## Who needs it
Builders of inspection systems want a ready aircraft that they can sell under their own name. Their customers look at roofs, masts, power lines and bridges from a safe distance. The builders add their own software and, at times, a second sensor.

## Product
An electric quadcopter with a zoom camera on a gimbal.

## Goals and limits
- 300 a year.
- Carries 1 kg of the customer's equipment besides the camera.
- Hovers for 24 minutes without that equipment, on about 1,150 W.
- Total thrust at least twice the loaded weight, for gusts beside structures.
- Ready to fly, without the extra 1 kg: 11 kg at most.
- In flight, everything stays within a circle of 2.0 m. Standing height: 550 mm at most.
- Travels in a van. Packed without tools, it stays within a circle of 1.1 m.
- Battery changed in the field without tools.
- Camera: at least 8x optical zoom, with a steady picture at full zoom. It pans 140° to each side, and tilts 40° up and 120° down.
- Survives a hard landing of 3 g, loaded, on one side first.
- Works outdoors in dust and damp; drizzle must not bring it down.

## Must fit
- Customers' chargers and spare packs: 44.4 V nominal, 12 lithium cells in series.

## Cost
- Factory cost of €4,500 at most, with battery and camera. Tooling is to be paid back over three years.

## Who makes it
We have an assembly hall and a small machine shop. Regular suppliers cover castings, forgings, extrusions, sheet metal, plastics, rubber, composites, printed parts, springs, electronics and finishing.

---

## What the hover asks

I budget 9 kg ready to fly and 10 kg loaded, so each rotor carries 22 N, or 24.5 N with payload. The three other cases are full thrust, a 3 g landing on one skid (10 kg x 3 x 9.81 = 294 N) and the camera's weight at any tilt.

Propeller size decides endurance. At equal thrust, hover power falls roughly with diameter. An 18 inch propeller would need about 1,150 x 24/18 = 1,530 W. The pack has dense cells: 15 Ah at 44.4 V hold 666 Wh, of which I use 575, and their 150 A cover the 135 A of full thrust. Common cells of the same weight give 12 Ah and 460 Wh, which is 4 minutes short at the 1,370 W that I expect at 10.1 kg. Even with the dense cells, 18 inch would hover for less than 23 minutes. I choose 24 inch. With the rotors 575 mm from the centre, neighbouring tips pass 203 mm apart and the aircraft spans 2 x (575 + 305) = 1,760 mm.

I estimate that the propeller needs 0.83 N m in loaded hover, and 2.3 N m at 5,200 rpm for 73 N. The outrunner gives 1 N m steadily and 2.4 at peak. At 0.064 N m per ampere the peak is 37.5 A, within the motor's 40 A and the controller's 50 A. Direct drive needs no gearbox.

## Getting it into the van

With only the blades folded, the pods still span 2 x (575 + 40) = 1,230 mm, over the limit, so the arms must fold too. Folding down fails: the hinge is 396 mm up and the rotor 394 mm out, so the pod would go through the floor. Arms that unplug leave loose pieces and open connectors. I fold all four sideways, the same way round, through 90°. The rotors then lie 449 mm from the centre, and the circle is 978 mm.

The joint carries 73 N x 0.394 m = 29 N m at full thrust. A hinge pin alone would rattle, so root and socket meet in flat faces keyed by tapered dogs. An M40 x 1.5 collar draws them together, and a sprung catch keeps it from backing off by more than 0.3 mm. That is still 72° of turn, enough to lose the pull, so a lock against turning must be added. Below about 29 / 0.019 = 1,500 N of pull the joint would tip on its edge; keeping the whole face in contact takes two to four times that. At 0.15 friction 1,500 N asks about 11 N m, more than a hand gives on a 45 mm collar. So a 4 mm aluminium lever is glued into the collar's flutes; 100 mm out, it takes 110 N. It hangs down when the collar is tight, and is turned away from the body before the arm folds. The pin only guides the fold, and a friction ring on it holds the arm where it is left.

The arm is a bought 30 x 28 mm carbon tube. Where it leaves the socket the stress is 73 x 340 / 639 mm³ = 39 MPa.

## Pods and rotors

Each pod is milled from 6061, because it clamps the tube, seats the motor and draws heat from the controller pressed to its roof. A gasket, a moulded cover and two lead seals keep damp out. Stator and magnet ring are bought as a frameless set; base, bell and shaft are turned round them, with two 698 bearings.

The blades are moulded in PA6-GF30; carbon blades would be stiffer, but they cost more. At 5,200 rpm I estimate a pull of 1,450 N on each. Over the eye's (24 - 8) x 6 mm that is 15 MPa; the lift's bending comes on top and is to be tested.

## A body made of two plates

Two routed plates, 40 mm apart, take the arms' bending as push and pull. They are 2.5 mm phenolic laminate: carbon plate would be lighter for its stiffness, but the price aim decides. Canopy and side shell keep rain off and carry none of the arms' load. They are PC-ABS mouldings, nominally 2 mm thick, with 1° of draft on the side shell. Moulding gives them their lip, bosses and screw wells, and some 900 sets in three years share the tools.

A battery inside the body would force the plates apart and put a canopy between the user and the pack. I hang it on a tray below instead, on four 16 mm carbon posts. Tabs stop the case from sliding and two buckled straps hold it down.

The customer's equipment hangs under the tray, behind the gimbal's mount. Four M3 holes, 140 x 22 mm apart, take sunk screws from above while the battery is off. A load up to 40 mm high stays 11 mm above all that turns there. The camera turns within 85 mm of its pan axis, so from 95 mm behind that axis the load may hang lower.

The legs are 16 x 14 mm carbon struts, leaning 18.5°. Landing on one skid puts 147 N on each of its two struts. Where the strut enters its bracket that gives 147 x 102 / 166 mm³ = 90 MPa, or 108 at 12 kg. Foam sleeves take the first shock.

## Keeping the picture still

At 50 m, 0.1° of backlash moves the view by 87 mm, so geared servos lose to direct drives. Three axes share one motor design, which saves money at 300 a year: 0.07 N m rated, 0.12 at peak. The yaw axis stands 28 mm behind the ball's centre, close to the centre of the mass that it turns. I estimate 3 mm of error on 0.7 kg; banked 30°, that asks 0.7 x 9.81 x 0.003 x 0.5 = 0.01 N m.

Four silicone balls carry the gimbal, and loose screws through two of them catch it if they tear. The ball's shells and cheeks are printed in PA12. Their bosses, lips and card cradle would need costly tools with slides.

## Leads that fold and twist

Power and signal leads run through each hinge in a braided sleeve, with 25 mm of slack in the tube. The slots in root and socket pass their XT60 plug. The gimbal's leads twist through 9 mm hollow shafts; with pan limited to 160° each way, no slip ring is needed. Hollow acetal bushes keep them off metal edges.

## Building and repairing it

Roots, plates and power board go into the side shell first, then the arms, with their pods built aside. The canopy closes on four screws from below. Legs, the gimbal on its tray, propellers and battery follow. A strut comes out with one pinch screw, once its skid is off. An arm comes off at its hinge: open the canopy, unplug the leads, free them from the root's bush, run back the collar and drive out the pin.

## Against the brief

- **Flight circle 2.0 m:** met, 1.76 m.
- **Packed circle 1.1 m:** met, 0.98 m. In a square case set parallel to the body, folding the arms gains nothing: 926 mm against 893 spread.
- **Height 550 mm:** met, 469 mm.
- **Mass 11 kg:** to be weighed. It is 9.0 kg by budget, but a piece-by-piece estimate comes to 10.1 kg. That leaves 0.9 kg for the parachute and the heavier motors and propellers below.
- **24 minutes on 1,150 W:** probably missed on power. It would hold at 9 kg; at the estimated 10.1 kg I expect 1,370 W, 19% too much. The pack's 575 Wh then last 25 minutes, but only 22 at the full 11 kg.
- **1 kg payload:** it fits the tray's four holes, but the motors aren't shown to lift it steadily. At 11.1 kg loaded, hover torque is 0.83 x 1.11 = 0.92 of 1 N m, and 0.94 at the rear rotors, as the load hangs behind; at 12 kg those need 1.02, too much. Stronger motors must therefore come with change 2. The torque is 0.83 x 1.2 x 30/24 = 1.25 N m at 12 kg with change 2, whose motors are to be tested for it.
- **Thrust:** to be tested. I calculate 292 N against 118 N at 12 kg loaded, a ratio of 2.5.
- **44.4 V packs:** met for voltage; a customer's spare pack also needs this case and its plug, and must give 135 A. The buyer has yet to tell us the packs' sizes and the chargers' plugs.
- **Battery change without tools:** met for a pack already in its case, with two buckles and one plug.
- **Packing without tools:** not shown. The collar's 11 N m takes 11 / 0.1 = 110 N on its lever, which one hand gives, but whole contact at full thrust would take 220 to 440 N. The pull needed, and a collar or lever that gives it by hand, have to be worked out before release.
- **Zoom:** met, 47.38 / 5.15 mm = 9.2x. **Steadiness:** to be tested.
- **Pan and tilt:** met, 160° each way, 45° up and 135° down.
- **3 g landing, dust, damp and drizzle:** to be tested.
- **Cost:** not costed. Laminate plates, moulded blades, a printed ball and one gimbal motor design serve it; the pack's dense cells cost more. The sum against €4,500, and the tooling's payback over 900 sets, have to be worked out before release.

Two more weak spots stay open. The ball hangs only 28 mm above flat ground, so rough landing places are out unless the legs grow. The fixed legs enter the picture when the camera looks sideways; legs that swing up would cure that. Whether either may stay is still to be asked of the buyer. A lost motor means a lost aircraft; that I can't accept, as it may hit someone.

Three changes come next, which the model below still lacks. Its release waits for all three.

1. Add a parachute with its own trigger, which also stops the rotors. Its place within the 81 mm of height left, and the way its pull reaches the plates past the canopy, have to be worked out. Its weight and opening height are to be tested; below that height, people must stay clear.
2. Fit propellers of 30 inch, in a 1.91 m circle, with stronger, heavier motors. The motors' size, and how the longer blades fold past the collars, have to be worked out. At the full 11 kg I expect 1,370 x 24/30 x (11/10.1)^1.5 = 1,250 W, still 8% above the brief's figure, and 575 Wh then last 27 minutes; both are to be tested. For 1,150 W the mass must come down to 10.4 kg, or the buyer must agree to more power.
3. Lock the arms' collars against turning, and change the collar or its lever so that a hand gives the pull the joint needs. Both have to be worked out.

design.py (build123d, millimetres) builds the pieces and their assembly, and ends with product, the parts list, where each made piece names the folder of its shop programs. Its other words: bodies: what moves as one, the first standing still; joins: how the copies of a body hold; joints: a tree, each at 0 in the pose drawn; stops: copies that meet at the end of a range; cables: drawn only; order: each copy with the way it comes from, and how far; show: about six seconds of the product at work; yearly: how many are made in a year; spec: the ratings, loads, sizes and flows of such a product; drives: what moves each axis; tools: tool points with their payload; balances: it walks, flies, swims or balances. Part 1 of 4:

FILE: design.py
"""Industrial X-quadcopter with folding arms and a three-axis zoom camera. The nose points to -y, the left side to +x."""
import functools
import math

from build123d import *


# ---- Main axes
ARM_Z = 396  # height of the arms' axes, and the origin of the body's pieces
ROTOR_R = 575  # half the wheelbase
FOLD_R, FOLD_OFFSET, FOLD_RANGE = 181, 11.5, 90  # the upright hinge pin, out from the centre and beside the arm's axis
ARMS = {"front left": -45, "rear right": 135, "rear left": 45, "front right": -135}  # the first two turn clockwise
BALL_AT = (0, -22, 84)  # where the gimbal's roll and pitch axes meet
YAW_RANGE, ROLL_RANGE, PITCH_RANGE = (-160, 160), (-30, 30), (-135, 45)

# ---- Metric threads and screws
PITCH = {2: 0.4, 2.5: 0.45, 3: 0.5, 4: 0.7, 5: 0.8}
CLEAR = {2: 2.3, 2.5: 2.8, 3: 3.4, 4: 4.5, 5: 5.5}
CAP_HEAD = {2: (3.8, 1.5), 2.5: (4.5, 2), 3: (5.5, 2.5), 4: (7, 3), 5: (8.5, 4)}  # ISO 4762: head, key
BUTTON_HEAD = {2.5: (4.7, 1.4, 1.5), 3: (5.7, 1.65, 2), 4: (7.6, 2.2, 2.5), 5: (9.5, 2.75, 3)}  # ISO 7380: head, height, key
SUNK = 2.24  # ISO 10642: head over thread
LEAD_IN = 0.4

# ---- Canopy and side shell
NOSE, BOW, KINK, CORNER, FLANK = 186, (37, 177), (70, 158), (140, 88), 122  # a quarter of the outline; the tail repeats the nose
NOSE_ROUND, CORNER_ROUND, RIM_ROUND = 25, 8, 4
CROWN = [  # y; heights of the centre ridge and the side ridge; x and height of the brow; x and height of the skirt
    (-230, -4, -10, 150, -24, 175, -34), (-186, 24, 17, 150, 1, 175, -9), (-155, 42, 35, 150, 16, 175, 5),
    (-122, 53, 48, 150, 26, 175, 13), (-87, 62, 56, 146, 31, 166, 14), (-42, 69, 63, 128, 34, 148, 13),
    (0, 73, 66, 114, 41, 139, 14), (40, 72, 65, 109, 46, 145, 15), (80, 68, 60, 107, 48, 158, 15),
    (120, 58, 51, 108, 41, 168, 8), (155, 44, 37, 116, 25, 175, -4), (186, 25, 18, 130, 4, 175, -14), (230, -4, -10, 140, -23, 175, -35)]
PANEL_SAG = (1.4, 3)  # the panels are hollow between the ridges, and between ridge and brow
CROWN_HALF, CROWN_FLOOR = 200, -90  # the crown's faces run on past the outline
SHELL_WALL, SHELL_DRAFT = 2, 1
CANOPY_FILLET, CHINE_FILLET, BELLY_FILLET = 1.5, 5, 3  # inside, where the walls meet
SEAM, LIP_DEPTH, LIP_OUT, LIP_IN = 5.5, 9, 2.4, 4.2  # seam and lip under the crown; the lip's faces inside the outline
SEAM_GAP, SEAM_FOAM = 1, (0.4, 1.9, 1.5)  # a foam tape on the side shell's rim, squeezed by a third: its edges inside the outline, its thickness
SCOOP, SCOOP_DEPTH = [(118, 16), (110, 58), (109, 104), (129, 86), (122, 48)], 0.9  # a sunk facet under each brow: tip, brow, two rear corners, rim
BELLY, CHINE, CHINE_IN, SHELL_TOP = -43, -35, 7, 70
BELLY_OPEN = (10, 132)  # the opening underneath: inside the outline, half length
ARM_HOLE = 46
SHELL_BOSS, SHELL_BOSS_D = (28, 148), 11
CANOPY_BOSS, CANOPY_BOSS_D, INSERT_D, INSERT_L = (45, 115), 8, 4, 4
BUTTON_AT, BUTTON_HOLE = (0, 162), 7.2  # arming button
GROMMET_R, GROMMET_D, GROMMET_T = 161, 56, 5
GROMMET_GROOVE, GROMMET_BEAD, GROMMET_LIP = 3, 0.8, 1  # a bead behind the wall, and a lip on the root's neck

# ---- Centre plates and avionics
PLATE_T, PLATE_GAP, PLATE_END = 2.5, 40, 160
LOWER_INSET, UPPER_INSET = 8, 10
FLANK_STANDOFF, DECK_SCREW, POWER_SCREW = (104, 30), (34, 78), (44, 18)
UPPER_WINDOW, UPPER_SLOT, ACCESS_D = (152, 128, 16), (60, 32), 9  # fingers reach the arms' plugs through the window
SOCKET_Y, SOCKET_CUT, SOCKET_SCREW, SOCKET_POLE = 108, (32, 16), 21, 7  # QS8 panel socket
HARNESS_X, HARNESS_D, HARNESS_GROMMET = -88, 12, (8, 14.5, 1.5)  # grommet: bore, flange and its thickness
DECK, DECK_LIFT, DECK_SLOT_Y = (80, 224, 8), 8, 45
PAD, PAD_ROUND = (36, 36, 2), 4
AVIONICS_Y = (-80, 0, 80)  # satellite receiver, autopilot, radio
AUTOPILOT, RADIO, RECEIVER = (44, 70, 16), (55, 56, 16), (50, 14)
AERIAL, AERIAL_Y = (40, 10, 1), 143  # on the belly's floor at nose and tail, under all that conducts
POWER_BOARD, POWER_CORNER, BOARD_T = 100, 58, 1.6  # a square, cut off across each arm's axis
BATTERY_LEAD, OUTLET_PIN = (SOCKET_POLE, 42, 4.8), (50, 3.6, 2.8)  # solder holes: x, y, diameter; along and across an arm, diameter
XT60, XT60_NOSE, XT60_PLUG_L = (15.6, 8.1), 7.4, 22  # Amass XT60: section, depth of engagement, the plug with its cap
BATTERY_VOLTS, POWER_SOCKETS = 44.4, {"autopilot": (0, -42), "radio": (43, 0), "gimbal": (-43, 0)}

# ---- Arm fold; z runs out along the arm from the butt faces, x is up
TUBE_D, TUBE_BORE = 30, 28
ROOT_END, LAND_D, LAND_W, LAND_PITCH, WAIST_D, NECK_D, ROOT_BORE = -65, 50, 8, 24, 29, 37, 24
ROOT_SCREW_Y, ROOT_TAP = 10, 7
THREAD_D, THREAD_PITCH, THREAD_FROM = 40, 1.5, -14.5  # M40 x 1.5
FLANGE_D, ROOT_BUSH, DRILL_POINT = 38.2, (24.4, 9, 10), 140  # bush: outside, bore, length
WIRE_SLOT, WIRE_Y, WIRE_MOUTH = (19, 13), 3, 0.8  # an XT60 plug passes the slot; its mouths are chamfered
DOG, DOG_ANGLE, DOG_PLAY = (6, 2), 60, 0.02  # two tapered dogs key the butt faces: foot and height
KNUCKLE_R, RELIEF, TONGUE_W, FORK_W, FORK_PLAY, HINGE_PIN_D = 6, 6.2, 12, 20, 0.2, 6  # folded, the tongue's flat flank lies on the root's relief
CORNER_RELIEF = (3, 1)  # holes clear the corners that a knuckle swings in: diameter, and place from both walls
FRICTION_RING, FRICTION_WAVES = (7.5, 0.2), 10  # a tolerance ring that slips on the pin at 3 N m: the tongue's bore and the strip
FLANGE_L, BARREL_D, SOCKET_L, SOCKET_FLOOR, TUBE_FROM = 7.4, 33, 54, 13, 25
ORING, ORING_Z, ORING_GROOVE = (30.5, 1.5), 10.6, 2.15  # greased, and squeezed by a tenth under the collar's land
COLLAR_D, COLLAR_FROM, COLLAR_TO, COLLAR_BORE, COLLAR_NOSE = 45, -14, 18, 38.4, 3
COLLAR_THREAD_TO, FLUTES, FLUTE_D, FLUTE_DEPTH, FLUTED_TO = -5.5, 20, 6, 1, 10
COLLAR_LEVER, LEVER_Z = (56, 14, 120, 4), 5  # eye, width, reach from the arm's axis, thickness
CATCH_Z, CATCH_BODY, CATCH_TIGHT, CATCH_D, CATCH_STROKE = 20.3, (6, 12), 0.08, 4, 3.5  # a sprung pin underneath, sold oversize for an H7 hole, springs out behind the tightened collar
CATCH_ANGLE = 45  # from straight down toward the hinge, out of the way of the arm's plug
RING_D, RING_L, CROSS_PIN_D, CROSS_PIN_Z = 36, 17, 3, 45

# ---- Pod; origin where the rotor's axis meets the arm's, x outward
POD_D, POD_TOP, POD_BOTTOM, POD_ROOF, POD_WALL = 80, 7, -12, 3.5, 2.5
CLAMP_FROM, CLAMP_TO, CLAMP_D, CLAMP_W, TUBE_TO = -86, -41, 35, 47, -44
CLAMP_RIBS, CLAMP_SCREW_Y, RIB_W, SLIT = (-81, -65, -49), 19.5, 8, 1.5
LOCATOR_X, LOCATOR_D = -65, 2.5
POD_CABLE, LEAD_HOLE = (12, -4), (10, 28)  # holes: diameter and place
ARM_LEADS, PHASE_LEADS, ARM_SEAL, MOTOR_SEAL = (3.5, 3.5, 2), (3, 3, 3), (13.1, 6), (10.6, 11.5)  # seals: diameter, and length or flange
COVER_SCREW_R, COVER_BOSS_D, COVER_H, COVER_FOOT_D, COVER_WALL = 35, 8, 6, 70, 1.6
COVER_FILLET = 1.5  # inside, round its floor
GASKET_T, GASKET_GAP, COVER_STOP_D = 1.5, 1, 5  # four collars on the cover stop it with the foam squeezed by a third
ESC, ESC_PAD_T, ESC_FOAM = (27, 57, 12.5), 1, (24, 50, 9)  # the foam on the cover, squeezed by 1.6, presses the controller to the roof

# ---- Rotor motor, 24 slots and 28 poles
MOTOR_D, BASE_D, BASE_T, BASE_NOTCH, MOTOR_SCREW_R = 70, 68, 5, (16, 30), 16
PILOT_D, PILOT_L, TOWER_D, STATOR_SEAT = 22, 1.5, 25, 23
STATOR_Z, STATOR = 12, (60, 12, 24)  # diameter, stack, slots
MOTOR_BEARING, MOTOR_BEARING_Z = (8, 19, 6), (1, 21)  # 698
MOTOR_SPRING = (15.3, 18.6, 0.25, 1)  # a wave washer under the upper outer ring: 1.9 high when free, it preloads both bearings with 25 N; that ring is then glued
BELL_RING, BELL_SEAT_D, BELL_Z, BELL_TOP, BELL_BOSS = (6, 32), 66, 29, 35, (28, 38)
BELL_WINDOW = (17.5, 30, 6, 5)  # inner and outer radius, count, spoke
SHAFT_HEAD, BELL_SHOULDER, MOTOR_CLIP = (9.9, 3), 11, (7.6, 0.8)  # DIN 471: groove, thickness

# ---- Propeller, 24 x 10 inch; z up from the bell
PROP_R, BLADE_BOLT_X, HUB_SCREW_R, HUB_R, BLADE_FOLD = 305, 23, 10, 14, 90
HUB_T, HUB_PLATE_T, HUB_PLATE_BORE, HUB_END_R, WASHER = 6, 3, 8, 10, (6.4, 20, 1)
BLADE_SPRING = (6.4, 16, 0.2, 1)  # wave washer: bore, outside, strip, fitted height; 1.4 high when free, it presses with 70 N
SPRING_RECESS = (16.4, 0.9)  # the wave washer lies in it, and the land round it takes the blade's flapping
BLADE_ROOT_R, BLADE_ROOT_T, BLADE_NECK, BLADE_BOLT_D, BLADE_BOLT_M, BLADE_BUSH = 12, 6, 14, 6, 5, (8, 6)
GATE_FLAT = 0.8  # a flat on the eye's end keeps the gate's vestige off the hub
BLADE = [  # span from the bolt; leading edge's y and z; trailing edge's y and z; thickness; the edges' thickness
    (13, 11.7, 0, -11.7, 0, 5.8, 5.6), (21, 11.8, 0.6, -14.5, -1.6, 6, 4.6), (32, 11.7, 2, -23.5, -6.5, 6, 2.2), (47, 11.5, 3, -38, -13, 5.4, 0.8),
    (100, 10, 3, -35, -10, 3.9, 0.8), (160, 8, 2.3, -30, -5.5, 2.9, 0.8), (220, 5, 2, -25, -2.8, 2.2, 0.8), (PROP_R - BLADE_BOLT_X, 1, 2, -19, -0.5, 1.6, 0.8)]
BLADE_WIDEST, CAMBER, EDGE_DRAFT = 3, 0.15, 3  # the row at which the trailing edge turns; the camber over the trailing edge's drop
AEROFOIL = [(0, 0), (0.06, 0.55), (0.3, 1), (0.65, 0.7), (1, 0)]  # along the chord, part of the thickness

# ---- Undercarriage
SKID_X, SLEEVE_D, SKID_D, SKID_L, SLEEVE_FROM = 243, 35, 18, 472, 80
LEG_Y, LEG_LEAN, STRUT_D, STRUT_FROM, STRUT_TO, THIN_WALL = 62, 18.5, 16, 12, 346, 1
POST_X, POST_INSERT, FOOT = 105, (13.8, 16), (18, 25, 7)  # foot: diameter, length, floor
BRACKET_W, BRACKET_WEB, BRACKET_H, BRACKET_LUG, BRACKET_SCREW_X = 21, 9, 45, (23, 12), -17
STRUT_BOSS, EAR_TIP, PINCH_AT = (323, 348.5), (32, 340), (14.5, 334)  # across and along the strut
TEE_WALL, TEE_L, TEE_H, TEE_GAP, TEE_LUG, TEE_LUG_D, TEE_LUG_T = 3, 26, 46, 0.5, (15, 36), 8, 4.5
TEE_THROAT = 11  # the strut stands on a shoulder round this bore
CAP_D, CAP_T, CAP_BOSS, CAP_PLUG_L, CAP_GRIP = 34, 4, (20, 1.5), 12, 0.6  # its plug is so much larger than the tube's bore

# ---- Tray and battery
TRAY_Z, TRAY_T, TRAY, TRAY_EAR_R = 211, 3, (160, 224, 6), 10
TRAY_SLOT, TRAY_SLOT_AT, TRAY_WINDOW = (26, 150), 52, (54, 34, 8)  # fingers reach the gimbal's plugs through the window
PAYLOAD_SCREW, PAYLOAD_Y = (70, 11), 93  # the customer's equipment hangs here, behind the gimbal
CASE_TAB, CASE_TAB_X, TAB_SLOT, TAB_PLAY = (30, 2.6), 45, (35, 5, 2.2), 0.3  # two tabs under each case end drop into the tray
CASE, CASE_ROUND, END_DEPTH, END_FACE, END_WALL, PANEL_DEPTH = (158, 220, 82), 4, 16, 3, 2, 1.2
END_FILLET, PAN_STOP = 1, (3, 4, 0.6)  # four pads inside each end stop the pan short of the fillet: length, width, height
PANEL, CASE_RIB, CASE_RIB_X, CASE_RIB_PITCH = (138, 59), (48, 8), 35, 14
PAN_T, PAN_FLANGE, BEND_R, CASE_SCREW, CLINCH_HOLE = 1, 16, 2, (9.5, 24), 4.2  # screw: from the end, from the middle
BATTERY, BATTERY_PAD = (130, 193, 66), (120, 180, 2)
PACKING, PACKING_Y = (40, 40, 12), 60  # foam blocks, squeezed between the pack and the case's sides and ends
STRAP_Y, STRAP_W, STRAP_T = 41, 20, 1.5

# ---- Gimbal motor, 12 slots and 14 poles
GIM_D, GIM_H, GIM_BASE_T, GIM_WALL, GIM_SCREW_R, GIM_HUB_SCREW_R = 40, 19, 3.5, 2, 14, 10
GIM_SEAT_D, GIM_PILOT_L, GIM_STATOR_Z, GIM_STATOR = 21, 1.5, 5.5, (35, 6, 12)
GIM_BEARING, GIM_BEARING_Z = (12, 18, 4), (-1.5, 8.5)  # 6701
GIM_SPRING = (15.4, 17.7, 0.25, 0.8)  # a wave washer, 1.6 high when free, preloads both bearings with 25 N; the sliding ring is then glued
GIM_RING, GIM_RING_BORE, GIM_SPIGOT_Z, GIM_DISC_TOP, GIM_BOSS_D, GIM_LEAD_IN = (4, 15), 37.6, 13.5, 16, 30, 1
GIM_SHAFT_END, GIM_BORE, GIM_LEAD = -5.5, 9, (3, 14)  # a six-way JST SH plug passes the bore
GIM_CLIP = (11.5, 1, 1.3, 3)  # snap ring SW 12, which has no lugs and bears on the inner ring alone: groove, thickness, width, gap
WIRE_BUSH, BUSH_SEAT_L, BUSH_TIGHT, BUSH_PLAY = (11, 5.5), 2.7, 0.08, 0.03  # a hollow dowel, pressed in each link, centres the hub and keeps the leads off the metal's edge
ENCODER_MAGNET, ENCODER_R, MOTOR_BOARD, ENCODER_LIFT, THIN_BOARD_T = (20, 2.5), 11.3, (36, 9.5), 5, 1

BALL_R, BALL_WALL, BAND_X, FLAT_X, BALL_SEAM = 56, 2, 33, 46, 0.3
CHEEK_TAB, CHEEK_SCREW_R, BAND_GROOVE_X, BROW_PANEL = (28, 14, 20.5), 35, 29, (24, -36, 12, 0.7)
CHEEK_BOSS_D, CHEEK_SPIGOT, CHEEK_HOLE = 7.6, (4.6, 1.2), 2.7  # two spigots locate each cheek on the rear shell
SPIGOT_SEAT, SPIGOT_SLOT = (4.8, 1.5), 5.6  # the upper one stands in a hole, the lower one in a slot so long, which points at that hole
CHEEK_LAND = 0.6  # it blunts the edge where the cheek's skin meets the seam
VENT, VENT_PITCH, VENTS, CHIN_VENT = (26, 0.9), 4, 6, -104  # slots under the chin and at the back; angles from the back, upward
CARD_ANGLE, CARD_HOLDER, CARD_R, CARD_MOUTH, CARD_BUNG = -45, (16, 3.5, 15), 51, (18, 9), (22, 13, 1.2)  # the memory card's slot
LENS_Y, LENS_RING, LENS_SEAT_D, WINDOW, APERTURE = -49, (52, 2, 5), 48, (42, 2), 38
ZOOM, ZOOM_BARREL, ZOOM_SCREW = (36, 44, 40), (36, -45), (13, 15)
FRAME_T, FRAME_W, FRAME_HALF, FRAME_TAB_Y, FRAME_TAB_Z, FRAME_SCREW, FRAME_WIRE_HOLE = 2, 34, 22, -10, 39, (10, 34), 12
SMALL_BOARD, SMALL_SCREW, SMALL_LIFT, IMAGE_BOARD, IMAGE_SCREW, IMAGE_Y = (30, 22, 2), (12, 7), 3, 38, 17, 35  # the 38 x 38 board standard has its holes 34 apart
IDLER_BEARING, IDLER_X, IDLER_FLOAT, IDLER_BED = (12, 21, 5), 38, 0.5, 0.15  # 6801; its outer ring finds its place in a bed of epoxy once the yoke is screwed on
YOKE_X, YOKE_T, YOKE_Y, YOKE_BACK_T, YOKE_H, YOKE_BOSS_D, YOKE_ROUND = 49, 9, 59, 8, 18, 32, 25
YOKE_POCKET_D, YOKE_FLOOR, YOKE_CAP, WIRE_WAY, WIRE_WAY_TOP, WIRE_STRIP = 26, 3, (28, 1), 4, 2.5, (4.4, 4, 20)  # strip: width, height, start
STOP_AT, STOP_D, STOP_MARGIN, YAW_STOP, YAW_STOP_D = (22, 5.5), 3, 5, (8, 25), 4
ROLL_CUP_D, ROLL_CUP_Y, ROLL_NECK_Y, ROLL_BACK, MOTOR_ROOM = 50, 77, 80, 100, 42
YAW_ARM_Z, YAW_ARM_T, YAW_ARM_W, YAW_CHANNEL, ROLL_CHANNEL, LID_T = 61, 9, 24, 8, 12, 1
YAW_Y = 28  # the yaw axis stands over the centre of mass of all that it turns, behind the ball's centre
NECK_SCREW, NECK_DOWEL, NECK_DOWEL_SIZE = (8, 84), (9, 93), (2.5, 10)
DAMPER_AT, DAMPER_D, DAMPER_H, DAMPER_NECK, LOBE_R, GIMBAL_PLATE_T = (40, 33), 17, 19, 8, 10, 2
DAMPER_FLANGE, TETHER_WASHER, TETHER_SLACK = 1.5, (3.2, 9, 0.8), 2  # a loose screw through two of the dampers catches the gimbal if they tear
HOUSING, HOUSING_WALL, HOUSING_SCREW, CONTROLLER_LIFT, SOCKET_WINDOW = (58, 76, 18), 1.5, (23, 32), 12, (44, 9)
GIMBAL_SOCKETS, GYRO_SOCKET_Y, MOTOR_SOCKET_R, CONTROLLER_SOCKET_R = (-13, 1, 14), 7.5, 12.5, 21  # power, control and Ethernet along x
MOUNT_SCREW, MOUNT_LIFT = (22, 60), 12

# ---- Sizes that follow
LOWER_Z, UPPER_Z = -PLATE_GAP / 2 - PLATE_T, PLATE_GAP / 2
DECK_Z = UPPER_Z + PLATE_T + DECK_LIFT
POWER_Z = LOWER_Z + PLATE_T + DECK_LIFT
MOUNT_Y = BALL_AT[1] + YAW_Y
HARNESS_HOLE = (HARNESS_X, MOUNT_Y)
LAND_Z = [ROOT_END + LAND_W / 2, ROOT_END + LAND_W / 2 + LAND_PITCH]
CONE_L = (FLANGE_D - BARREL_D) / 2
RELIEF_Y = RELIEF - FOLD_OFFSET
ARM_TUBE_L = ROTOR_R + TUBE_TO - FOLD_R - TUBE_FROM
TOWER_TOP = MOTOR_BEARING_Z[1] + MOTOR_BEARING[2]
HUB_H = HUB_T + BLADE_SPRING[3] + BLADE_ROOT_T + 2 * WASHER[2]
HUB_LAND_Z = HUB_T + SPRING_RECESS[1]
BLADE_Z = HUB_H - WASHER[2] - BLADE_ROOT_T / 2
POST_L = ARM_Z + LOWER_Z - TRAY_Z
PAN = (CASE[0] - 2 * END_WALL - 0.6, CASE[1] - 2 * (END_FACE + PAN_STOP[2]), CASE[2] - 2 * END_WALL - 0.6)
GIM_TOWER_TOP = GIM_BEARING_Z[1] + GIM_BEARING[2]
PITCH_BASE_X, ROLL_BASE_Y = YOKE_X - GIM_H, YOKE_Y + YOKE_BACK_T + GIM_H
DAMPING_Z = YAW_ARM_Z + YAW_ARM_T + GIM_H
MOUNT_Z = DAMPING_Z + GIMBAL_PLATE_T + DAMPER_H
STOP_R, STOP_ANGLE = math.hypot(*STOP_AT), math.degrees(math.atan2(STOP_AT[1], STOP_AT[0]))
LOW, HIGH = (Align.CENTER, Align.CENTER, Align.MIN), (Align.CENTER, Align.CENTER, Align.MAX)


def polar(radius, count, start=0):
    return [(radius * math.cos(a), radius * math.sin(a)) for a in (math.radians(start + 360 * k / count) for k in range(count))]


def four(x, y):
    return [(x, y), (-x, y), (-x, -y), (x, -y)]


def facing(point, way):
    """A place whose z points that way."""
    return Location(Plane(point, z_dir=way))


def half_section(points):
    """The half section of a round piece, from (diameter, z) points."""
    return Face(Wire.make_polygon([(d / 2, 0, z) for d, z in points]))


def tapped(d, depth):
    """A blind tapped hole down from z = 0, drilled three pitches deeper."""
    with BuildPart() as hole:
        Cylinder(d / 2, depth, align=HIGH)
        Cylinder((d - PITCH[d]) / 2, depth + 3 * PITCH[d], align=HIGH)
    return hole.part


ROOT_SCREWS = [tuple((Rot(0, 0, a) * Pos(FOLD_R + z, side * ROOT_SCREW_Y)).position)[:2] for a in ARMS.values() for z in LAND_Z for side in (1, -1)]
STANDOFFS = four(*SHELL_BOSS) + four(*FLANK_STANDOFF)
POWER_SCREWS = four(*POWER_SCREW)
BRACKET_SCREWS = four(POST_X + BRACKET_SCREW_X, LEG_Y)
SOCKET_SCREWS = [(side * SOCKET_SCREW, SOCKET_Y) for side in (1, -1)]
MOUNT_SCREWS = [(x, y + MOUNT_Y) for x, y in four(*MOUNT_SCREW)]
PAYLOAD_SCREWS = [(x, y + PAYLOAD_Y) for x, y in four(*PAYLOAD_SCREW)]
CLAMP_SCREWS = [(x, side * CLAMP_SCREW_Y) for x in CLAMP_RIBS for side in (1, -1)]
COVER_SCREWS, MOTOR_SCREWS, HUB_SCREWS = polar(COVER_SCREW_R, 4, 45), polar(MOTOR_SCREW_R, 4, 45), polar(HUB_SCREW_R, 4, 45)
BLADE_BOLTS = polar(BLADE_BOLT_X, 2)
GIM_SCREWS, GIM_HUB_SCREWS, CHEEK_SCREWS = polar(GIM_SCREW_R, 4, 45), polar(GIM_HUB_SCREW_R, 4, 45), polar(CHEEK_SCREW_R, 4, 45)
GIM_LEAD_AT = (0, GIM_LEAD[1])
ARM_LEADS_AT, PHASE_LEADS_AT = polar(2.8, 3, 30), polar(2.4, 3, 60)
NECK_SCREWS, NECK_DOWELS = ([(side * x, y - YAW_Y) for side in (1, -1)] for x, y in (NECK_SCREW, NECK_DOWEL))  # from the yaw axis
YAW_LID_SCREWS = [(0, -17), (8, 44), (-8, 44)]
ROLL_LID_SCREWS = [*polar((ROLL_CUP_D + MOTOR_ROOM) / 4, 4, 45)[2:], (9, 52), (-9, 52)]
SMALL_SCREWS = [(side * SMALL_SCREW[0], SMALL_SCREW[1]) for side in (1, -1)]
TEE_SCREWS = [(TEE_LUG[0], TEE_LUG[1], TEE_LUG_T), (-TEE_LUG[0], TEE_LUG[1], TEE_LUG_T), (0, 0, SKID_D / 2 + TEE_WALL + 0.5)]  # x, y, seat


# ---------------------------------------------------------------- Body
@functools.cache
def outline(inset):
    """The body seen from above, so far inside its skin."""
    with BuildSketch() as plan:
        with BuildLine():
            for end in (1, -1):
                ThreePointArc((0, end * NOSE), (BOW[0], end * BOW[1]), (KINK[0], end * KINK[1]))
                Line((KINK[0], end * KINK[1]), (CORNER[0], end * CORNER[1]))
            ThreePointArc((CORNER[0], -CORNER[1]), (FLANK, 0), CORNER)
            mirror(about=Plane.YZ)
        make_face()
        if inset:
            offset(amount=-inset, kind=Kind.INTERSECTION)
        fillet([v for v in plan.vertices() if abs(v.X) > FLANK - 10], max(CORNER_ROUND - inset, 3.5))
        fillet([v for v in plan.vertices() if abs(v.X) < 1], NOSE_ROUND - inset)
    return plan.sketch.face()


def walled(*levels):
    """A straight-sided solid through outlines, each (inset, z)."""
    return Solid.make_loft([Pos(0, 0, z) * outline(round(inset, 2)).outer_wire() for inset, z in levels], ruled=True)


@functools.cache
def crown(drop):
    """All that lies so far under the canopy's ridged top."""
    sections = []
    for y, centre, ridge, brow_x, brow, skirt_x, skirt in CROWN:
        with BuildSketch(Plane.XZ.offset(-y)) as section:
            with BuildLine():
                edge = (skirt_x - drop / 3, skirt - drop)
                ThreePointArc((0, centre - drop), (KINK[0] / 2, (centre + ridge) / 2 - PANEL_SAG[0] - drop), (KINK[0], ridge - drop))
                Bezier((KINK[0], ridge - drop), ((KINK[0] + brow_x) / 2, (ridge + brow) / 2 - PANEL_SAG[1] - drop), (brow_x - drop / 3, brow - drop), edge, weights=[1, 2, 5, 1])
                Polyline(edge, (CROWN_HALF, edge[1]), (CROWN_HALF, CROWN_FLOOR), (0, CROWN_FLOOR))
                mirror(about=Plane.YZ)
            make_face()
        sections.append(section.sketch.face().outer_wire())
    return Solid.make_loft(sections)


def canopy_strip(walls, drop, radius, x0, x1):
    """What lies within the walls and so far under the crown, between two ridges, with its rim rounded."""
    with BuildPart() as strip:
        add(walls)
        add(crown(drop), mode=Mode.INTERSECT)
        with Locations(((x0 + x1) / 2, 0, 0)):
            Box(x1 - x0, 3 * NOSE, 3 * SHELL_TOP, mode=Mode.INTERSECT)
        top = strip.faces().sort_by(Axis.Z)[-1]
        fillet([e for e in top.edges() if min(abs(e.center().X - x) for x in (x0, x1)) > 0.01], radius)
    return strip.part


@functools.cache
def make_canopy():
    skin, room = Solid.extrude(outline(0), (0, 0, SHELL_TOP + 10)), walled((LIP_IN - 0.4, 0), (LIP_IN + 1, SHELL_TOP + 10))
    panels = [(0, KINK[0]), (KINK[0], CROWN_HALF)]
    with BuildPart() as canopy:
        add([canopy_strip(skin, 0, RIM_ROUND, *panel) for panel in panels])
        add(crown(LIP_DEPTH), mode=Mode.SUBTRACT)
        add(crown(SEAM) - walled((LIP_OUT + 0.6, 0), (LIP_OUT - 0.8, SHELL_TOP + 10)), mode=Mode.SUBTRACT)  # the lip enters the side shell
        add([canopy_strip(room, SHELL_WALL + 0.2, CANOPY_FILLET, *panel) for panel in panels], mode=Mode.SUBTRACT)
        with BuildSketch(Plane.XY.offset(UPPER_Z)) as scoop:
            with BuildLine():
                ThreePointArc(*SCOOP[:3])
                Line(*SCOOP[2:4])
                ThreePointArc(*SCOOP[3:], SCOOP[0])
            make_face()
            fillet(scoop.vertices(), 1.5)
        add(extrude(scoop.sketch, SHELL_TOP - UPPER_Z, dir=(0, 0, 1), taper=-SHELL_DRAFT, mode=Mode.PRIVATE) - crown(SCOOP_DEPTH), mode=Mode.SUBTRACT)
        for end in (1, -1):  # bosses for brass inserts
            foot = Pos(CANOPY_BOSS[0], end * CANOPY_BOSS[1], UPPER_Z + PLATE_T)
            add(crown(1) & foot * Solid.make_cone(CANOPY_BOSS_D / 2, CANOPY_BOSS_D / 2 + 0.5, 50))
            add(crown(SHELL_WALL + 1) & foot * Solid.make_cone(INSERT_D / 2 - 0.1, INSERT_D / 2 - 0.6, 50), mode=Mode.SUBTRACT)
            with Locations(foot):
                Cylinder(INSERT_D / 2, INSERT_L + 1, align=LOW, mode=Mode.SUBTRACT)
        mirror(about=Plane.YZ)
    return canopy.part


def shell_inset(z):
    """The side shell's draft: it is full size at the seam over the arms."""
    return (CROWN[2][2] - z) * math.tan(math.radians(SHELL_DRAFT))


@functools.cache
def make_side_shell():
    chine, top = shell_inset(CHINE), shell_inset(SHELL_TOP)
    with BuildPart() as room:
        add(walled((chine + CHINE_IN + 0.9, BELLY + SHELL_WALL), (chine + SHELL_WALL, CHINE + 0.8), (top + SHELL_WALL, SHELL_TOP + 1)))
        fillet(room.edges().filter_by_position(Axis.Z, CHINE, CHINE + SHELL_WALL), CHINE_FILLET)
        fillet(room.faces().sort_by(Axis.Z)[0].edges(), BELLY_FILLET)
    with BuildPart() as shell:
        add(walled((chine + CHINE_IN, BELLY), (chine, CHINE), (top, SHELL_TOP)))
        add(room.part, mode=Mode.SUBTRACT)
        add(crown(SEAM + SEAM_GAP), mode=Mode.INTERSECT)
        with BuildSketch(Plane.XY.offset(BELLY)) as belly:
            add(outline(BELLY_OPEN[0]))
            Rectangle(3 * FLANK, 2 * BELLY_OPEN[1], mode=Mode.INTERSECT)
            with Locations(BUTTON_AT):
                Circle(BUTTON_HOLE / 2)
        extrude(belly.sketch, SHELL_WALL + BELLY_FILLET, dir=(0, 0, 1), mode=Mode.SUBTRACT)
        with Locations(*[(x, y, BELLY) for x, y in four(*SHELL_BOSS)]):  # screw wells under the lower plate
            Cone(SHELL_BOSS_D / 2, SHELL_BOSS_D / 2 - 0.4, LOWER_Z - BELLY, align=LOW)
            Cone(SHELL_BOSS_D / 2 - 1.7, SHELL_BOSS_D / 2 - 2.1, LOWER_Z - BELLY - SHELL_WALL, align=LOW, mode=Mode.SUBTRACT)
            Cylinder(CLEAR[3] / 2, LOWER_Z - BELLY, align=LOW, mode=Mode.SUBTRACT)
        with Locations(*[Rot(0, 0, a) * facing((GROMMET_R, 0, 0), (1, 0, 0)) for a in ARMS.values()]):
            Cylinder(ARM_HOLE / 2, 12, mode=Mode.SUBTRACT)
    return shell.part


def seam_foam():
    outer, inner, thick = SEAM_FOAM
    with BuildPart() as tape:
        extrude(outline(outer), SHELL_TOP, dir=(0, 0, 1))
        extrude(outline(inner), SHELL_TOP, dir=(0, 0, 1), mode=Mode.SUBTRACT)
        add(crown(SEAM + SEAM_GAP - thick), mode=Mode.INTERSECT)
        add(crown(SEAM + SEAM_GAP), mode=Mode.SUBTRACT)
    return tape.part


def make_arm_grommet():
    with BuildPart() as grommet:
        bore, lip, bead, back = THREAD_D, NECK_D - 0.4, ARM_HOLE + 2 * GROMMET_BEAD, -2 * GROMMET_GROOVE
        revolve(half_section([(bore, back), (ARM_HOLE - 1.5, back), (bead, -GROMMET_GROOVE - 0.5), (bead, -GROMMET_GROOVE), (ARM_HOLE, -GROMMET_GROOVE), (ARM_HOLE, 0),
                              (GROMMET_D, 0), (GROMMET_D, GROMMET_T), (bore, GROMMET_T), (bore, GROMMET_LIP), (lip, GROMMET_LIP), (lip, 0), (bore, 0)]), Axis.Z)
        fillet(grommet.edges().group_by(Axis.Z)[-1].sort_by(SortBy.RADIUS)[-1], 2.5)
    return grommet.part


LOWER_HOLES = {CLEAR[3]: ROOT_SCREWS + STANDOFFS + POWER_SCREWS + SOCKET_SCREWS, CLEAR[4]: BRACKET_SCREWS, CLEAR[5]: four(POST_X, LEG_Y),
               ACCESS_D: four(*CANOPY_BOSS), HARNESS_D: [HARNESS_HOLE]}
UPPER_HOLES = {CLEAR[3]: ROOT_SCREWS + STANDOFFS + four(*DECK_SCREW) + four(*CANOPY_BOSS),
               ACCESS_D: BRACKET_SCREWS, ACCESS_D + 2: four(POST_X, LEG_Y)}  # the leg brackets' screws come out through these
DECK_HOLES = {CLEAR[3]: four(*DECK_SCREW)}
TRAY_HOLES = {CLEAR[5]: four(POST_X, LEG_Y), CLEAR[3]: MOUNT_SCREWS + PAYLOAD_SCREWS}


def drilled(holes):
    """The circles of a table {diameter: places}."""
    return [Pos(x, y) * Face(Wire.make_circle(d / 2)) for d, places in holes.items() for x, y in places]


def plate_outline(inset):
    with BuildSketch() as plan:
        add(outline(inset))
        Rectangle(3 * FLANK, 2 * PLATE_END, mode=Mode.INTERSECT)
        fillet([v for v in plan.vertices() if abs(v.Y) > PLATE_END - 0.01], 10)
    return plan.sketch


def make_lower_plate():
    with BuildPart() as plate:
        with BuildSketch():
            add(plate_outline(LOWER_INSET))
            add(drilled(LOWER_HOLES), mode=Mode.SUBTRACT)
            with Locations((0, SOCKET_Y)):
                RectangleRounded(*SOCKET_CUT, 2, mode=Mode.SUBTRACT)
        extrude(amount=PLATE_T)
    return plate.part


def make_upper_plate():
    with BuildPart() as plate:
        with BuildSketch():
            add(plate_outline(UPPER_INSET))
            add(drilled(UPPER_HOLES), mode=Mode.SUBTRACT)
            RectangleRounded(*UPPER_WINDOW, mode=Mode.SUBTRACT)
            with Locations(*polar(CANOPY_BOSS[1], 2, 90)):
                SlotOverall(*UPPER_SLOT, mode=Mode.SUBTRACT)
        extrude(amount=PLATE_T)
    return plate.part


def make_deck():
    with BuildPart() as deck:
        with BuildSketch():
            RectangleRounded(*DECK)
            add(drilled(DECK_HOLES), mode=Mode.SUBTRACT)
            with Locations(*polar(DECK_SLOT_Y, 2, 90)):  # for the leads
                SlotOverall(DECK[0] - 24, 12, mode=Mode.SUBTRACT)
        extrude(amount=PLATE_T)
    return deck.part


def foam_pad(size):
    with BuildPart() as pad:
        with BuildSketch():
            RectangleRounded(*size[:2], PAD_ROUND)
        extrude(amount=size[2])
    return pad.part


def make_avionics_pad():
    return foam_pad(PAD)


def make_battery_pad():
    return foam_pad(BATTERY_PAD)


def make_controller_pad():
    return foam_pad(ESC_FOAM)


def make_packing_block():
    return foam_pad(PACKING)


def bare_board(size, thickness, holes):
    with BuildPart() as board:
        with BuildSketch():
            RectangleRounded(*size)
            add(drilled(holes), mode=Mode.SUBTRACT)
        extrude(amount=thickness)
    return board.part


BATTERY_PADS = [(side * BATTERY_LEAD[0], BATTERY_LEAD[1]) for side in (1, -1)]  # plus, then minus
MOTOR_PADS = [tuple((Rot(0, 0, a) * Pos(OUTLET_PIN[0], side * OUTLET_PIN[1])).position)[:2] for a in ARMS.values() for side in (1, -1)]


def make_power_board():
    with BuildPart() as board:
        with BuildSketch() as plan:
            Rectangle(POWER_BOARD, POWER_BOARD)
            Rectangle(2 * POWER_CORNER, 2 * POWER_CORNER, rotation=45, mode=Mode.INTERSECT)
            fillet(plan.vertices(), 4)
            add(drilled({3.2: POWER_SCREWS, BATTERY_LEAD[2]: BATTERY_PADS, OUTLET_PIN[2]: MOTOR_PADS}), mode=Mode.SUBTRACT)
        extrude(amount=BOARD_T)
    return board.part


# ---------------------------------------------------------------- Arm fold
def drill_tip(d):
    return d / 2 / math.tan(math.radians(DRILL_POINT / 2))


ROOT_OUTSIDE = [(LAND_D - 1, ROOT_END), (LAND_D, ROOT_END + 0.5), (LAND_D, ROOT_END + LAND_W), (WAIST_D, ROOT_END + LAND_W), (WAIST_D, ROOT_END + LAND_PITCH),
                (LAND_D, ROOT_END + LAND_PITCH), (LAND_D, ROOT_END + LAND_PITCH + LAND_W), (NECK_D, ROOT_END + LAND_PITCH + LAND_W), (NECK_D, THREAD_FROM),
                (THREAD_D, THREAD_FROM), (THREAD_D, -RELIEF - 0.5), (THREAD_D - 1, -RELIEF), (FLANGE_D, -RELIEF), (FLANGE_D, KNUCKLE_R)]
ROOT_INSIDE = [(ROOT_BORE + 2, ROOT_END), (ROOT_BORE, ROOT_END + 1), (ROOT_BORE, THREAD_FROM), (0, THREAD_FROM + drill_tip(ROOT_BORE)), (0, KNUCKLE_R)]
SOCKET_OUTSIDE = [(FLANGE_D, -KNUCKLE_R), (FLANGE_D, FLANGE_L), (BARREL_D, FLANGE_L + CONE_L), (BARREL_D, ORING_Z), (ORING[0], ORING_Z), (ORING[0], ORING_Z + ORING_GROOVE),
                  (BARREL_D, ORING_Z + ORING_GROOVE), (BARREL_D, SOCKET_L - LEAD_IN), (BARREL_D - 2 * LEAD_IN, SOCKET_L)]
SOCKET_INSIDE = [(0, -KNUCKLE_R), (0, SOCKET_FLOOR - drill_tip(ROOT_BORE)), (ROOT_BORE, SOCKET_FLOOR), (ROOT_BORE, TUBE_FROM), (TUBE_D + 0.1, TUBE_FROM),
                 (TUBE_D + 0.1, SOCKET_L - LEAD_IN), (TUBE_D + 0.1 + 2 * LEAD_IN, SOCKET_L)]
COLLAR_OUTSIDE = [(COLLAR_D - 1, COLLAR_FROM), (COLLAR_D, COLLAR_FROM + 0.5), (COLLAR_D, FLUTED_TO), (COLLAR_D - 2 * FLUTE_DEPTH - 0.4, FLUTED_TO + 2),
                  (COLLAR_D - 2 * FLUTE_DEPTH - 0.4, COLLAR_TO - 1.5), (COLLAR_D - 2 * FLUTE_DEPTH - 3.4, COLLAR_TO)]
COLLAR_LAND, COLLAR_RECESS, COLLAR_RAMP = BARREL_D + 0.2, RING_D + 0.4, 1.6  # the cone and the ramp lead the land over the O-ring and the catch
COLLAR_INSIDE = [(THREAD_D, COLLAR_FROM), (THREAD_D, COLLAR_THREAD_TO), (THREAD_D + 0.4, COLLAR_THREAD_TO), (THREAD_D + 0.4, COLLAR_THREAD_TO + 4),
                 (COLLAR_BORE, COLLAR_THREAD_TO + 4), (COLLAR_BORE, FLANGE_L - (COLLAR_BORE - FLANGE_D) / 2), (COLLAR_LAND, FLANGE_L + CONE_L - 0.1),
                 (COLLAR_LAND, COLLAR_TO - COLLAR_NOSE - COLLAR_RAMP), (COLLAR_RECESS, COLLAR_TO - COLLAR_NOSE), (COLLAR_RECESS, COLLAR_TO)]
RING_NOSE = 1.1  # it stops the collar on its ramp
RING_OUTSIDE = [(RING_D - 2 * RING_NOSE, 0), (RING_D, RING_NOSE), (RING_D, RING_L - LEAD_IN), (RING_D - 2 * LEAD_IN, RING_L)]
RING_INSIDE = [(BARREL_D + 0.1, 0), (BARREL_D + 0.1, RING_L)]
COLLAR_TRAVEL = SOCKET_L - RING_L - COLLAR_TO + COLLAR_NOSE + COLLAR_RAMP - (RING_OUTSIDE[0][0] - COLLAR_LAND) / 2
CATCH_SEAT = BARREL_D / 2 - 0.3  # the catch's body lies just under the barrel's skin
CATCH_WAY = Vector(-1, 0, 0).rotate(Axis.Z, CATCH_ANGLE)  # its pin springs out that way
ROOT_TAPS = [facing((up * PLATE_GAP / 2, side * ROOT_SCREW_Y, z), (up, 0, 0)) for up in (1, -1) for z in LAND_Z for side in (1, -1)]


def turned(outside, inside=None):
    """The half section between two profiles that run the same way."""
    return half_section(outside + (inside or [(0, outside[0][1]), (0, outside[-1][1])])[::-1])


def knuckle(width, back):
    """A hinge lug, round about the pin, on a floor at z = back. Its outer flank is the fold's stop."""
    with BuildPart() as lug:
        with BuildSketch(Plane.YZ):
            with Locations((-FOLD_OFFSET, 0)):
                Circle(KNUCKLE_R)
            with Locations((-FOLD_OFFSET, back / 2)):
                Rectangle(2 * RELIEF, abs(back))
        extrude(amount=width / 2, both=True)
        Cylinder(FLANGE_D / 2, 4 * KNUCKLE_R, mode=Mode.INTERSECT)
    return lug.part


def dog(foot, height):
    """A tapered ridge across the butt face, beside the hinge pin."""
    with BuildPart() as ridge:
        with BuildSketch(Plane.YZ):
            with Locations((WIRE_Y, 0)):
                Trapezoid(foot, height, 90 - DOG_ANGLE / 2, align=(Align.CENTER, Align.MIN))
        extrude(amount=FLANGE_D, both=True)
        Cylinder(FLANGE_D / 2, height, align=LOW, mode=Mode.INTERSECT)
    return ridge.part


def wire_slot():
    with BuildSketch() as slot:
        with Locations((0, WIRE_Y)):
            SlotOverall(*WIRE_SLOT)
    return slot.sketch


def mouth(piece):
    """The edge of the slot in the butt face."""
    return piece.faces().filter_by(Plane.XY).sort_by_distance((0, 0, 0))[0].inner_wires().edges()


DOG_SEAT, DOG_FROM = (DOG[0] + 2 * DOG_PLAY, DOG[1] + 0.3), WIRE_SLOT[0] / 2 + 2
FORK_CORNERS, TONGUE_CORNERS = ([(side * x, RELIEF_Y - CORNER_RELIEF[1]) for side in (1, -1)] for x in ((TONGUE_W + FORK_PLAY) / 2 - CORNER_RELIEF[1], TONGUE_W / 2 + CORNER_RELIEF[1]))


def make_arm_root():
    with BuildPart() as root:
        revolve(turned(ROOT_OUTSIDE, ROOT_INSIDE), Axis.Z)
        with Locations((0, 0, ROOT_END)):  # flats for the plates, and the butt face
            Box(PLATE_GAP, 2 * LAND_D, -ROOT_END, align=LOW, mode=Mode.INTERSECT)
        extrude(wire_slot(), -THREAD_FROM, dir=(0, 0, -1), mode=Mode.SUBTRACT)
        chamfer(mouth(root), WIRE_MOUTH)
        with Locations((0, RELIEF_Y, -RELIEF)):
            Box(LAND_D, LAND_D, RELIEF, align=(Align.CENTER, Align.MAX, Align.MIN), mode=Mode.SUBTRACT)
        add(dog(*DOG) - Box(2 * DOG_FROM, LAND_D, LAND_D, mode=Mode.PRIVATE))
        add(knuckle(FORK_W, -RELIEF) - Box(TONGUE_W + FORK_PLAY, LAND_D, LAND_D, mode=Mode.PRIVATE))
        with Locations(*FORK_CORNERS):
            Cylinder(CORNER_RELIEF[0] / 2, 2 * RELIEF, mode=Mode.SUBTRACT)
        with Locations(facing((0, -FOLD_OFFSET, 0), (1, 0, 0))):  # the pin is 0.02 tight
            Cylinder((HINGE_PIN_D - 0.02) / 2, FLANGE_D, mode=Mode.SUBTRACT)
        with Locations(*ROOT_TAPS):
            add(tapped(3, ROOT_TAP), mode=Mode.SUBTRACT)
    return root.part


def make_arm_socket():
    with BuildPart() as socket:
        revolve(turned(SOCKET_OUTSIDE, SOCKET_INSIDE), Axis.Z)
        split(bisect_by=Plane.XY)
        extrude(wire_slot(), SOCKET_FLOOR, mode=Mode.SUBTRACT)
        chamfer(mouth(socket), WIRE_MOUTH)
        with Locations((0, RELIEF_Y, 0)):
            Box(LAND_D, LAND_D, RELIEF, align=(Align.CENTER, Align.MAX, Align.MIN), mode=Mode.SUBTRACT)
        add(knuckle(TONGUE_W, RELIEF))
        with Locations(*TONGUE_CORNERS):
            Cylinder(CORNER_RELIEF[0] / 2, 2 * RELIEF, mode=Mode.SUBTRACT)
        with Locations((0, -FOLD_OFFSET - RELIEF, 0)):  # the flank runs on over the flange
            Box(LAND_D, LAND_D, SOCKET_FLOOR, align=(Align.CENTER, Align.MAX, Align.MIN), mode=Mode.SUBTRACT)
        add(dog(*DOG_SEAT), mode=Mode.SUBTRACT)
        with Locations(facing((0, -FOLD_OFFSET, 0), (1, 0, 0))):
            Cylinder(FRICTION_RING[0] / 2, FLANGE_D, mode=Mode.SUBTRACT)
        with Locations(facing((0, 0, CATCH_Z), CATCH_WAY)):
            Cylinder(CATCH_BODY[0] / 2, BARREL_D, align=LOW, mode=Mode.SUBTRACT)
        with Locations(facing((0, 0, CROSS_PIN_Z), (1, 0, 0))):
            Cylinder(CROSS_PIN_D / 2, FLANGE_D, mode=Mode.SUBTRACT)
    return socket.part


FLUTE_R = COLLAR_D / 2 - FLUTE_DEPTH + FLUTE_D / 2


def make_collar():
    with BuildPart() as collar:
        revolve(turned(COLLAR_OUTSIDE, COLLAR_INSIDE), Axis.Z)
        with PolarLocations(FLUTE_R, FLUTES):
            Cylinder(FLUTE_D / 2, 2 * COLLAR_TO, mode=Mode.SUBTRACT)
    return collar.part


def make_collar_lever():
    """Its eye has a ridge for each of the collar's flutes."""
    eye, width, reach, thick = COLLAR_LEVER
    with BuildPart() as lever:
        with BuildSketch() as plan:
            add(keyhole(eye, width, reach, 6))
            fillet(plan.vertices().group_by(Axis.Y)[-1], 5)
            Circle(COLLAR_D / 2 + 0.05, mode=Mode.SUBTRACT)
            with PolarLocations(FLUTE_R, FLUTES):
                Circle(FLUTE_D / 2 - 0.05)
        extrude(amount=thick)
    return lever.part


RING_PIN_Z = CROSS_PIN_Z - SOCKET_L + RING_L


def make_stop_ring():
    with BuildPart() as ring:
        revolve(turned(RING_OUTSIDE, RING_INSIDE), Axis.Z)
        with Locations(facing((0, 0, RING_PIN_Z), (1, 0, 0))):
            Cylinder(CROSS_PIN_D / 2, FLANGE_D, mode=Mode.SUBTRACT)
    return ring.part


# ---------------------------------------------------------------- Pod
def pod_room():
    """The controller's room, between four screw lobes."""
    with BuildSketch() as room:
        Circle(POD_D / 2 - POD_WALL)
        with Locations(*COVER_SCREWS):
            Circle(COVER_BOSS_D / 2, mode=Mode.SUBTRACT)
        fillet([v for v in room.vertices() if min(math.dist((v.X, v.Y), p) for p in COVER_SCREWS) < COVER_BOSS_D / 2 + 0.01 and math.hypot(v.X, v.Y) > POD_D / 2 - POD_WALL - 0.01], 3.5)
    return room.sketch


SCALLOPS = [((a + b) / 2, b - a - RIB_W) for a, b in zip(CLAMP_RIBS, CLAMP_RIBS[1:])]

@functools.cache
def make_pod():
    with BuildPart() as pod:
        with BuildSketch(Plane.XY.offset(POD_BOTTOM)) as plan:
            Circle(POD_D / 2)
            with Locations((CLAMP_TO / 2, 0)):
                Rectangle(-CLAMP_TO, CLAMP_W)
            fillet([v for v in plan.vertices() if CLAMP_TO + 1 < v.X < 0], 14)
        extrude(amount=POD_TOP - POD_BOTTOM)
        with BuildSketch(Plane.YZ.offset(CLAMP_FROM)) as clamp:
            Circle(CLAMP_D / 2)
            Rectangle(CLAMP_W, -2 * POD_BOTTOM)
            fillet([v for v in clamp.vertices() if abs(v.X) < CLAMP_D / 2 - 1], 5.5)
        extrude(amount=CLAMP_TO - CLAMP_FROM)
        for x, width in SCALLOPS:  # between the three ribs
            with BuildSketch(Plane.XY):
                with Locations((x, CLAMP_D / 2 + CLAMP_W / 4), (x, -CLAMP_D / 2 - CLAMP_W / 4)):
                    RectangleRounded(width, CLAMP_W / 2 - 0.4, 3.5)
            extrude(amount=CLAMP_D, both=True, mode=Mode.SUBTRACT)
        with Locations(facing((CLAMP_FROM, 0, 0), (1, 0, 0))):
            Cylinder(TUBE_D / 2, TUBE_TO - CLAMP_FROM, align=LOW, mode=Mode.SUBTRACT)
            Cone(TUBE_D / 2 + LEAD_IN, TUBE_D / 2, LEAD_IN, align=LOW, mode=Mode.SUBTRACT)
        with Locations((CLAMP_FROM, 0, 0)):
            Box(TUBE_TO - CLAMP_FROM - 1, POD_D, SLIT, align=(Align.MIN, Align.CENTER, Align.CENTER), mode=Mode.SUBTRACT)
        with Locations(*CLAMP_SCREWS):
            Cylinder(CLEAR[3] / 2, CLAMP_D, align=LOW, mode=Mode.SUBTRACT)
            Cylinder(3 / 2, CLAMP_D, align=HIGH, mode=Mode.SUBTRACT)
        with Locations((LOCATOR_X, 0)):
            Cylinder(LOCATOR_D / 2, CLAMP_D, align=HIGH, mode=Mode.SUBTRACT)
        extrude(Pos(0, 0, POD_BOTTOM) * pod_room(), POD_TOP - POD_ROOF - POD_BOTTOM, dir=(0, 0, 1), mode=Mode.SUBTRACT)
        with Locations(facing((TUBE_TO, 0, POD_CABLE[1]), (1, 0, 0))):
            Cylinder(POD_CABLE[0] / 2, 12, align=LOW, mode=Mode.SUBTRACT)
        with Locations(*[facing((x, y, POD_BOTTOM), (0, 0, -1)) for x, y in COVER_SCREWS]):
            add(tapped(2.5, 7.5), mode=Mode.SUBTRACT)
        with Locations(*[facing((x, y, POD_TOP - POD_ROOF), (0, 0, -1)) for x, y in MOTOR_SCREWS]):
            CounterSinkHole(CLEAR[4] / 2, SUNK * 4 / 2, POD_ROOF, 90)
        with Locations((0, 0, POD_TOP)):
            Hole(PILOT_D / 2 + 0.05, PILOT_L + 0.2)
        with Locations((LEAD_HOLE[1], 0, POD_TOP)):
            Hole(LEAD_HOLE[0] / 2, POD_ROOF)
    return pod.part


def make_pod_gasket():
    with BuildPart() as gasket:
        with BuildSketch():
            Circle(POD_D / 2)
            add(pod_room(), mode=Mode.SUBTRACT)
            add(drilled({COVER_STOP_D + 0.2: COVER_SCREWS}), mode=Mode.SUBTRACT)
        extrude(amount=GASKET_T)
    return gasket.part


COVER_SEAT = 1.8  # under the screws' heads


def make_pod_cover():
    skin = turned([(COVER_FOOT_D, -COVER_H), (POD_D - 0.1, -1), (POD_D, 0)])
    with BuildPart() as cover:
        revolve(skin, Axis.Z)
        revolve(turned([(COVER_FOOT_D - 1.4, COVER_WALL - COVER_H), (POD_D - 2 * POD_WALL + 0.8, -0.9), (POD_D - 2 * POD_WALL + 0.9, 0)]), Axis.Z, mode=Mode.SUBTRACT)
        fillet(cover.faces().filter_by(Plane.XY).sort_by(Axis.Z)[1].edges(), COVER_FILLET)
        with Locations(*COVER_SCREWS):
            Cone(COVER_BOSS_D / 2 + 0.3, COVER_BOSS_D / 2 + 0.1, COVER_H, align=HIGH)
            Cylinder(CLEAR[2.5] / 2, COVER_H, align=HIGH, mode=Mode.SUBTRACT)
            with Locations((0, 0, -COVER_SEAT)):
                Cone(2.7, 2.55, COVER_H, align=HIGH, mode=Mode.SUBTRACT)
        revolve(skin, Axis.Z, mode=Mode.INTERSECT)
        with Locations(*COVER_SCREWS):
            Cone(COVER_STOP_D / 2, COVER_STOP_D / 2 - 0.05, GASKET_GAP, align=LOW)
            Cylinder(CLEAR[2.5] / 2, GASKET_GAP, align=LOW, mode=Mode.SUBTRACT)
    return cover.part


# ---------------------------------------------------------------- Rotor motor and propeller
def bearing_seats(bearing, places, spring, start, end):
    """A bore for two ball bearings, with a lead-in at each end. The first outer ring is pressed to its shoulder; the second slides, on a wave washer."""
    tight, sliding, shoulder = bearing[1] - 0.01, bearing[1] + 0.02, math.ceil(spring[0])  # N7, G6
    first, second = places[0] + bearing[2], places[1] - spring[3]
    return [(tight + 0.6, start), (tight, start + 0.3), (tight, first), (shoulder, first), (shoulder, second), (sliding, second), (sliding, end - 0.3), (sliding + 0.6, end)]


BASE_OUTSIDE = [(PILOT_D - 0.6, -PILOT_L), (PILOT_D, 0.3 - PILOT_L), (PILOT_D, 0), (BASE_D, 0), (BASE_D, BASE_T), (TOWER_D, BASE_T), (TOWER_D, STATOR_Z),
                (STATOR_SEAT, STATOR_Z), (STATOR_SEAT, TOWER_TOP - LEAD_IN), (STATOR_SEAT - 2 * LEAD_IN, TOWER_TOP)]
BASE_INSIDE = bearing_seats(MOTOR_BEARING, MOTOR_BEARING_Z, MOTOR_SPRING, -PILOT_L, TOWER_TOP)
BELL_OUTSIDE = [(BELL_SHOULDER, TOWER_TOP), (BELL_SHOULDER, BELL_Z), (BELL_SEAT_D - 0.1 - 2 * LEAD_IN, BELL_Z), (BELL_SEAT_D - 0.1, BELL_Z + LEAD_IN), (BELL_SEAT_D - 0.1, BELL_RING[1]), (MOTOR_D, BELL_RING[1]),
                (MOTOR_D, BELL_TOP - 2), (MOTOR_D - 4, BELL_TOP), (BELL_BOSS[0], BELL_TOP), (BELL_BOSS[0], BELL_BOSS[1] - LEAD_IN), (BELL_BOSS[0] - 2 * LEAD_IN, BELL_BOSS[1])]
BELL_BORE = MOTOR_BEARING[0] - 0.03  # a press fit
CLIP_Z = MOTOR_BEARING_Z[0] - MOTOR_CLIP[1]
SHAFT_OUTSIDE = [(MOTOR_BEARING[0] - 0.6, CLIP_Z - 1.3), (MOTOR_BEARING[0], CLIP_Z - 1), (MOTOR_BEARING[0], CLIP_Z - 0.1), (MOTOR_CLIP[0], CLIP_Z - 0.1), (MOTOR_CLIP[0], MOTOR_BEARING_Z[0]),
                 (MOTOR_BEARING[0], MOTOR_BEARING_Z[0]), (MOTOR_BEARING[0], BELL_BOSS[1]), (SHAFT_HEAD[0], BELL_BOSS[1]),
                 (SHAFT_HEAD[0], BELL_BOSS[1] + SHAFT_HEAD[1] - LEAD_IN), (SHAFT_HEAD[0] - 2 * LEAD_IN, BELL_BOSS[1] + SHAFT_HEAD[1])]


def make_motor_base():
    with BuildPart() as base:
        revolve(turned(BASE_OUTSIDE, BASE_INSIDE), Axis.Z)
        with PolarLocations(BASE_NOTCH[1], 6):  # air comes in here, and the leads go down
            Cylinder(BASE_NOTCH[0] / 2, BASE_T, align=LOW, mode=Mode.SUBTRACT)
        with Locations(*MOTOR_SCREWS):
            Cylinder(4 / 2, BASE_T, align=LOW, mode=Mode.SUBTRACT)
    return base.part


def make_bell():
    inner, outer, count, spoke = BELL_WINDOW
    with BuildPart() as bell:
        revolve(turned(BELL_OUTSIDE, [(BELL_BORE, TOWER_TOP), (BELL_BORE, BELL_BOSS[1] - LEAD_IN), (BELL_BORE + 2 * LEAD_IN, BELL_BOSS[1])]), Axis.Z)
        with BuildSketch(Plane.XY.offset(BELL_Z)) as windows:
            Circle(outer)
            Circle(inner, mode=Mode.SUBTRACT)
            with PolarLocations(outer, count):
                Rectangle(2 * outer, spoke, mode=Mode.SUBTRACT)
            fillet(windows.vertices(), 3.5)
        extrude(amount=BELL_TOP - BELL_Z, mode=Mode.SUBTRACT)
        with Locations(*[(x, y, BELL_BOSS[1]) for x, y in HUB_SCREWS]):
            Hole(3 / 2)
    return bell.part


def make_motor_shaft():
    with BuildPart() as shaft:
        revolve(turned(SHAFT_OUTSIDE), Axis.Z)
    return shaft.part


def hub_outline():
    with BuildSketch() as plan:
        lean = math.asin((HUB_R - HUB_END_R) / BLADE_BOLT_X)
        waist, end = (HUB_R * math.sin(lean), HUB_R * math.cos(lean)), (BLADE_BOLT_X + HUB_END_R * math.sin(lean), HUB_END_R * math.cos(lean))
        with BuildLine():
            for side in (1, -1):
                RadiusArc((0, side * HUB_R), (waist[0], side * waist[1]), side * HUB_R)
                Line((waist[0], side * waist[1]), (end[0], side * end[1]))
            ThreePointArc(end, (BLADE_BOLT_X + HUB_END_R, 0), (end[0], -end[1]))
            mirror(about=Plane.YZ)
        make_face()
    return plan.sketch


HUB_BLOCK = 2 * (BLADE_BOLT_X - BLADE_ROOT_R - 0.1)  # its ends stop the blades at a right angle


def make_hub():
    with BuildPart() as hub:
        extrude(hub_outline(), HUB_H, dir=(0, 0, 1))
        with Locations(*[(side * (HUB_BLOCK / 2 + BLADE_BOLT_X), 0, HUB_LAND_Z) for side in (1, -1)]):
            Box(2 * BLADE_BOLT_X, 2 * HUB_R, HUB_H, align=LOW, mode=Mode.SUBTRACT)
        with Locations(*[(x, y, HUB_T) for x, y in BLADE_BOLTS]):
            Cylinder(SPRING_RECESS[0] / 2, SPRING_RECESS[1], align=LOW, mode=Mode.SUBTRACT)
        extrude(drilled({SHAFT_HEAD[0] + 0.1: [(0, 0)], CLEAR[3]: HUB_SCREWS, BLADE_BOLT_M: BLADE_BOLTS}), HUB_H, dir=(0, 0, 1), mode=Mode.SUBTRACT)
    return hub.part
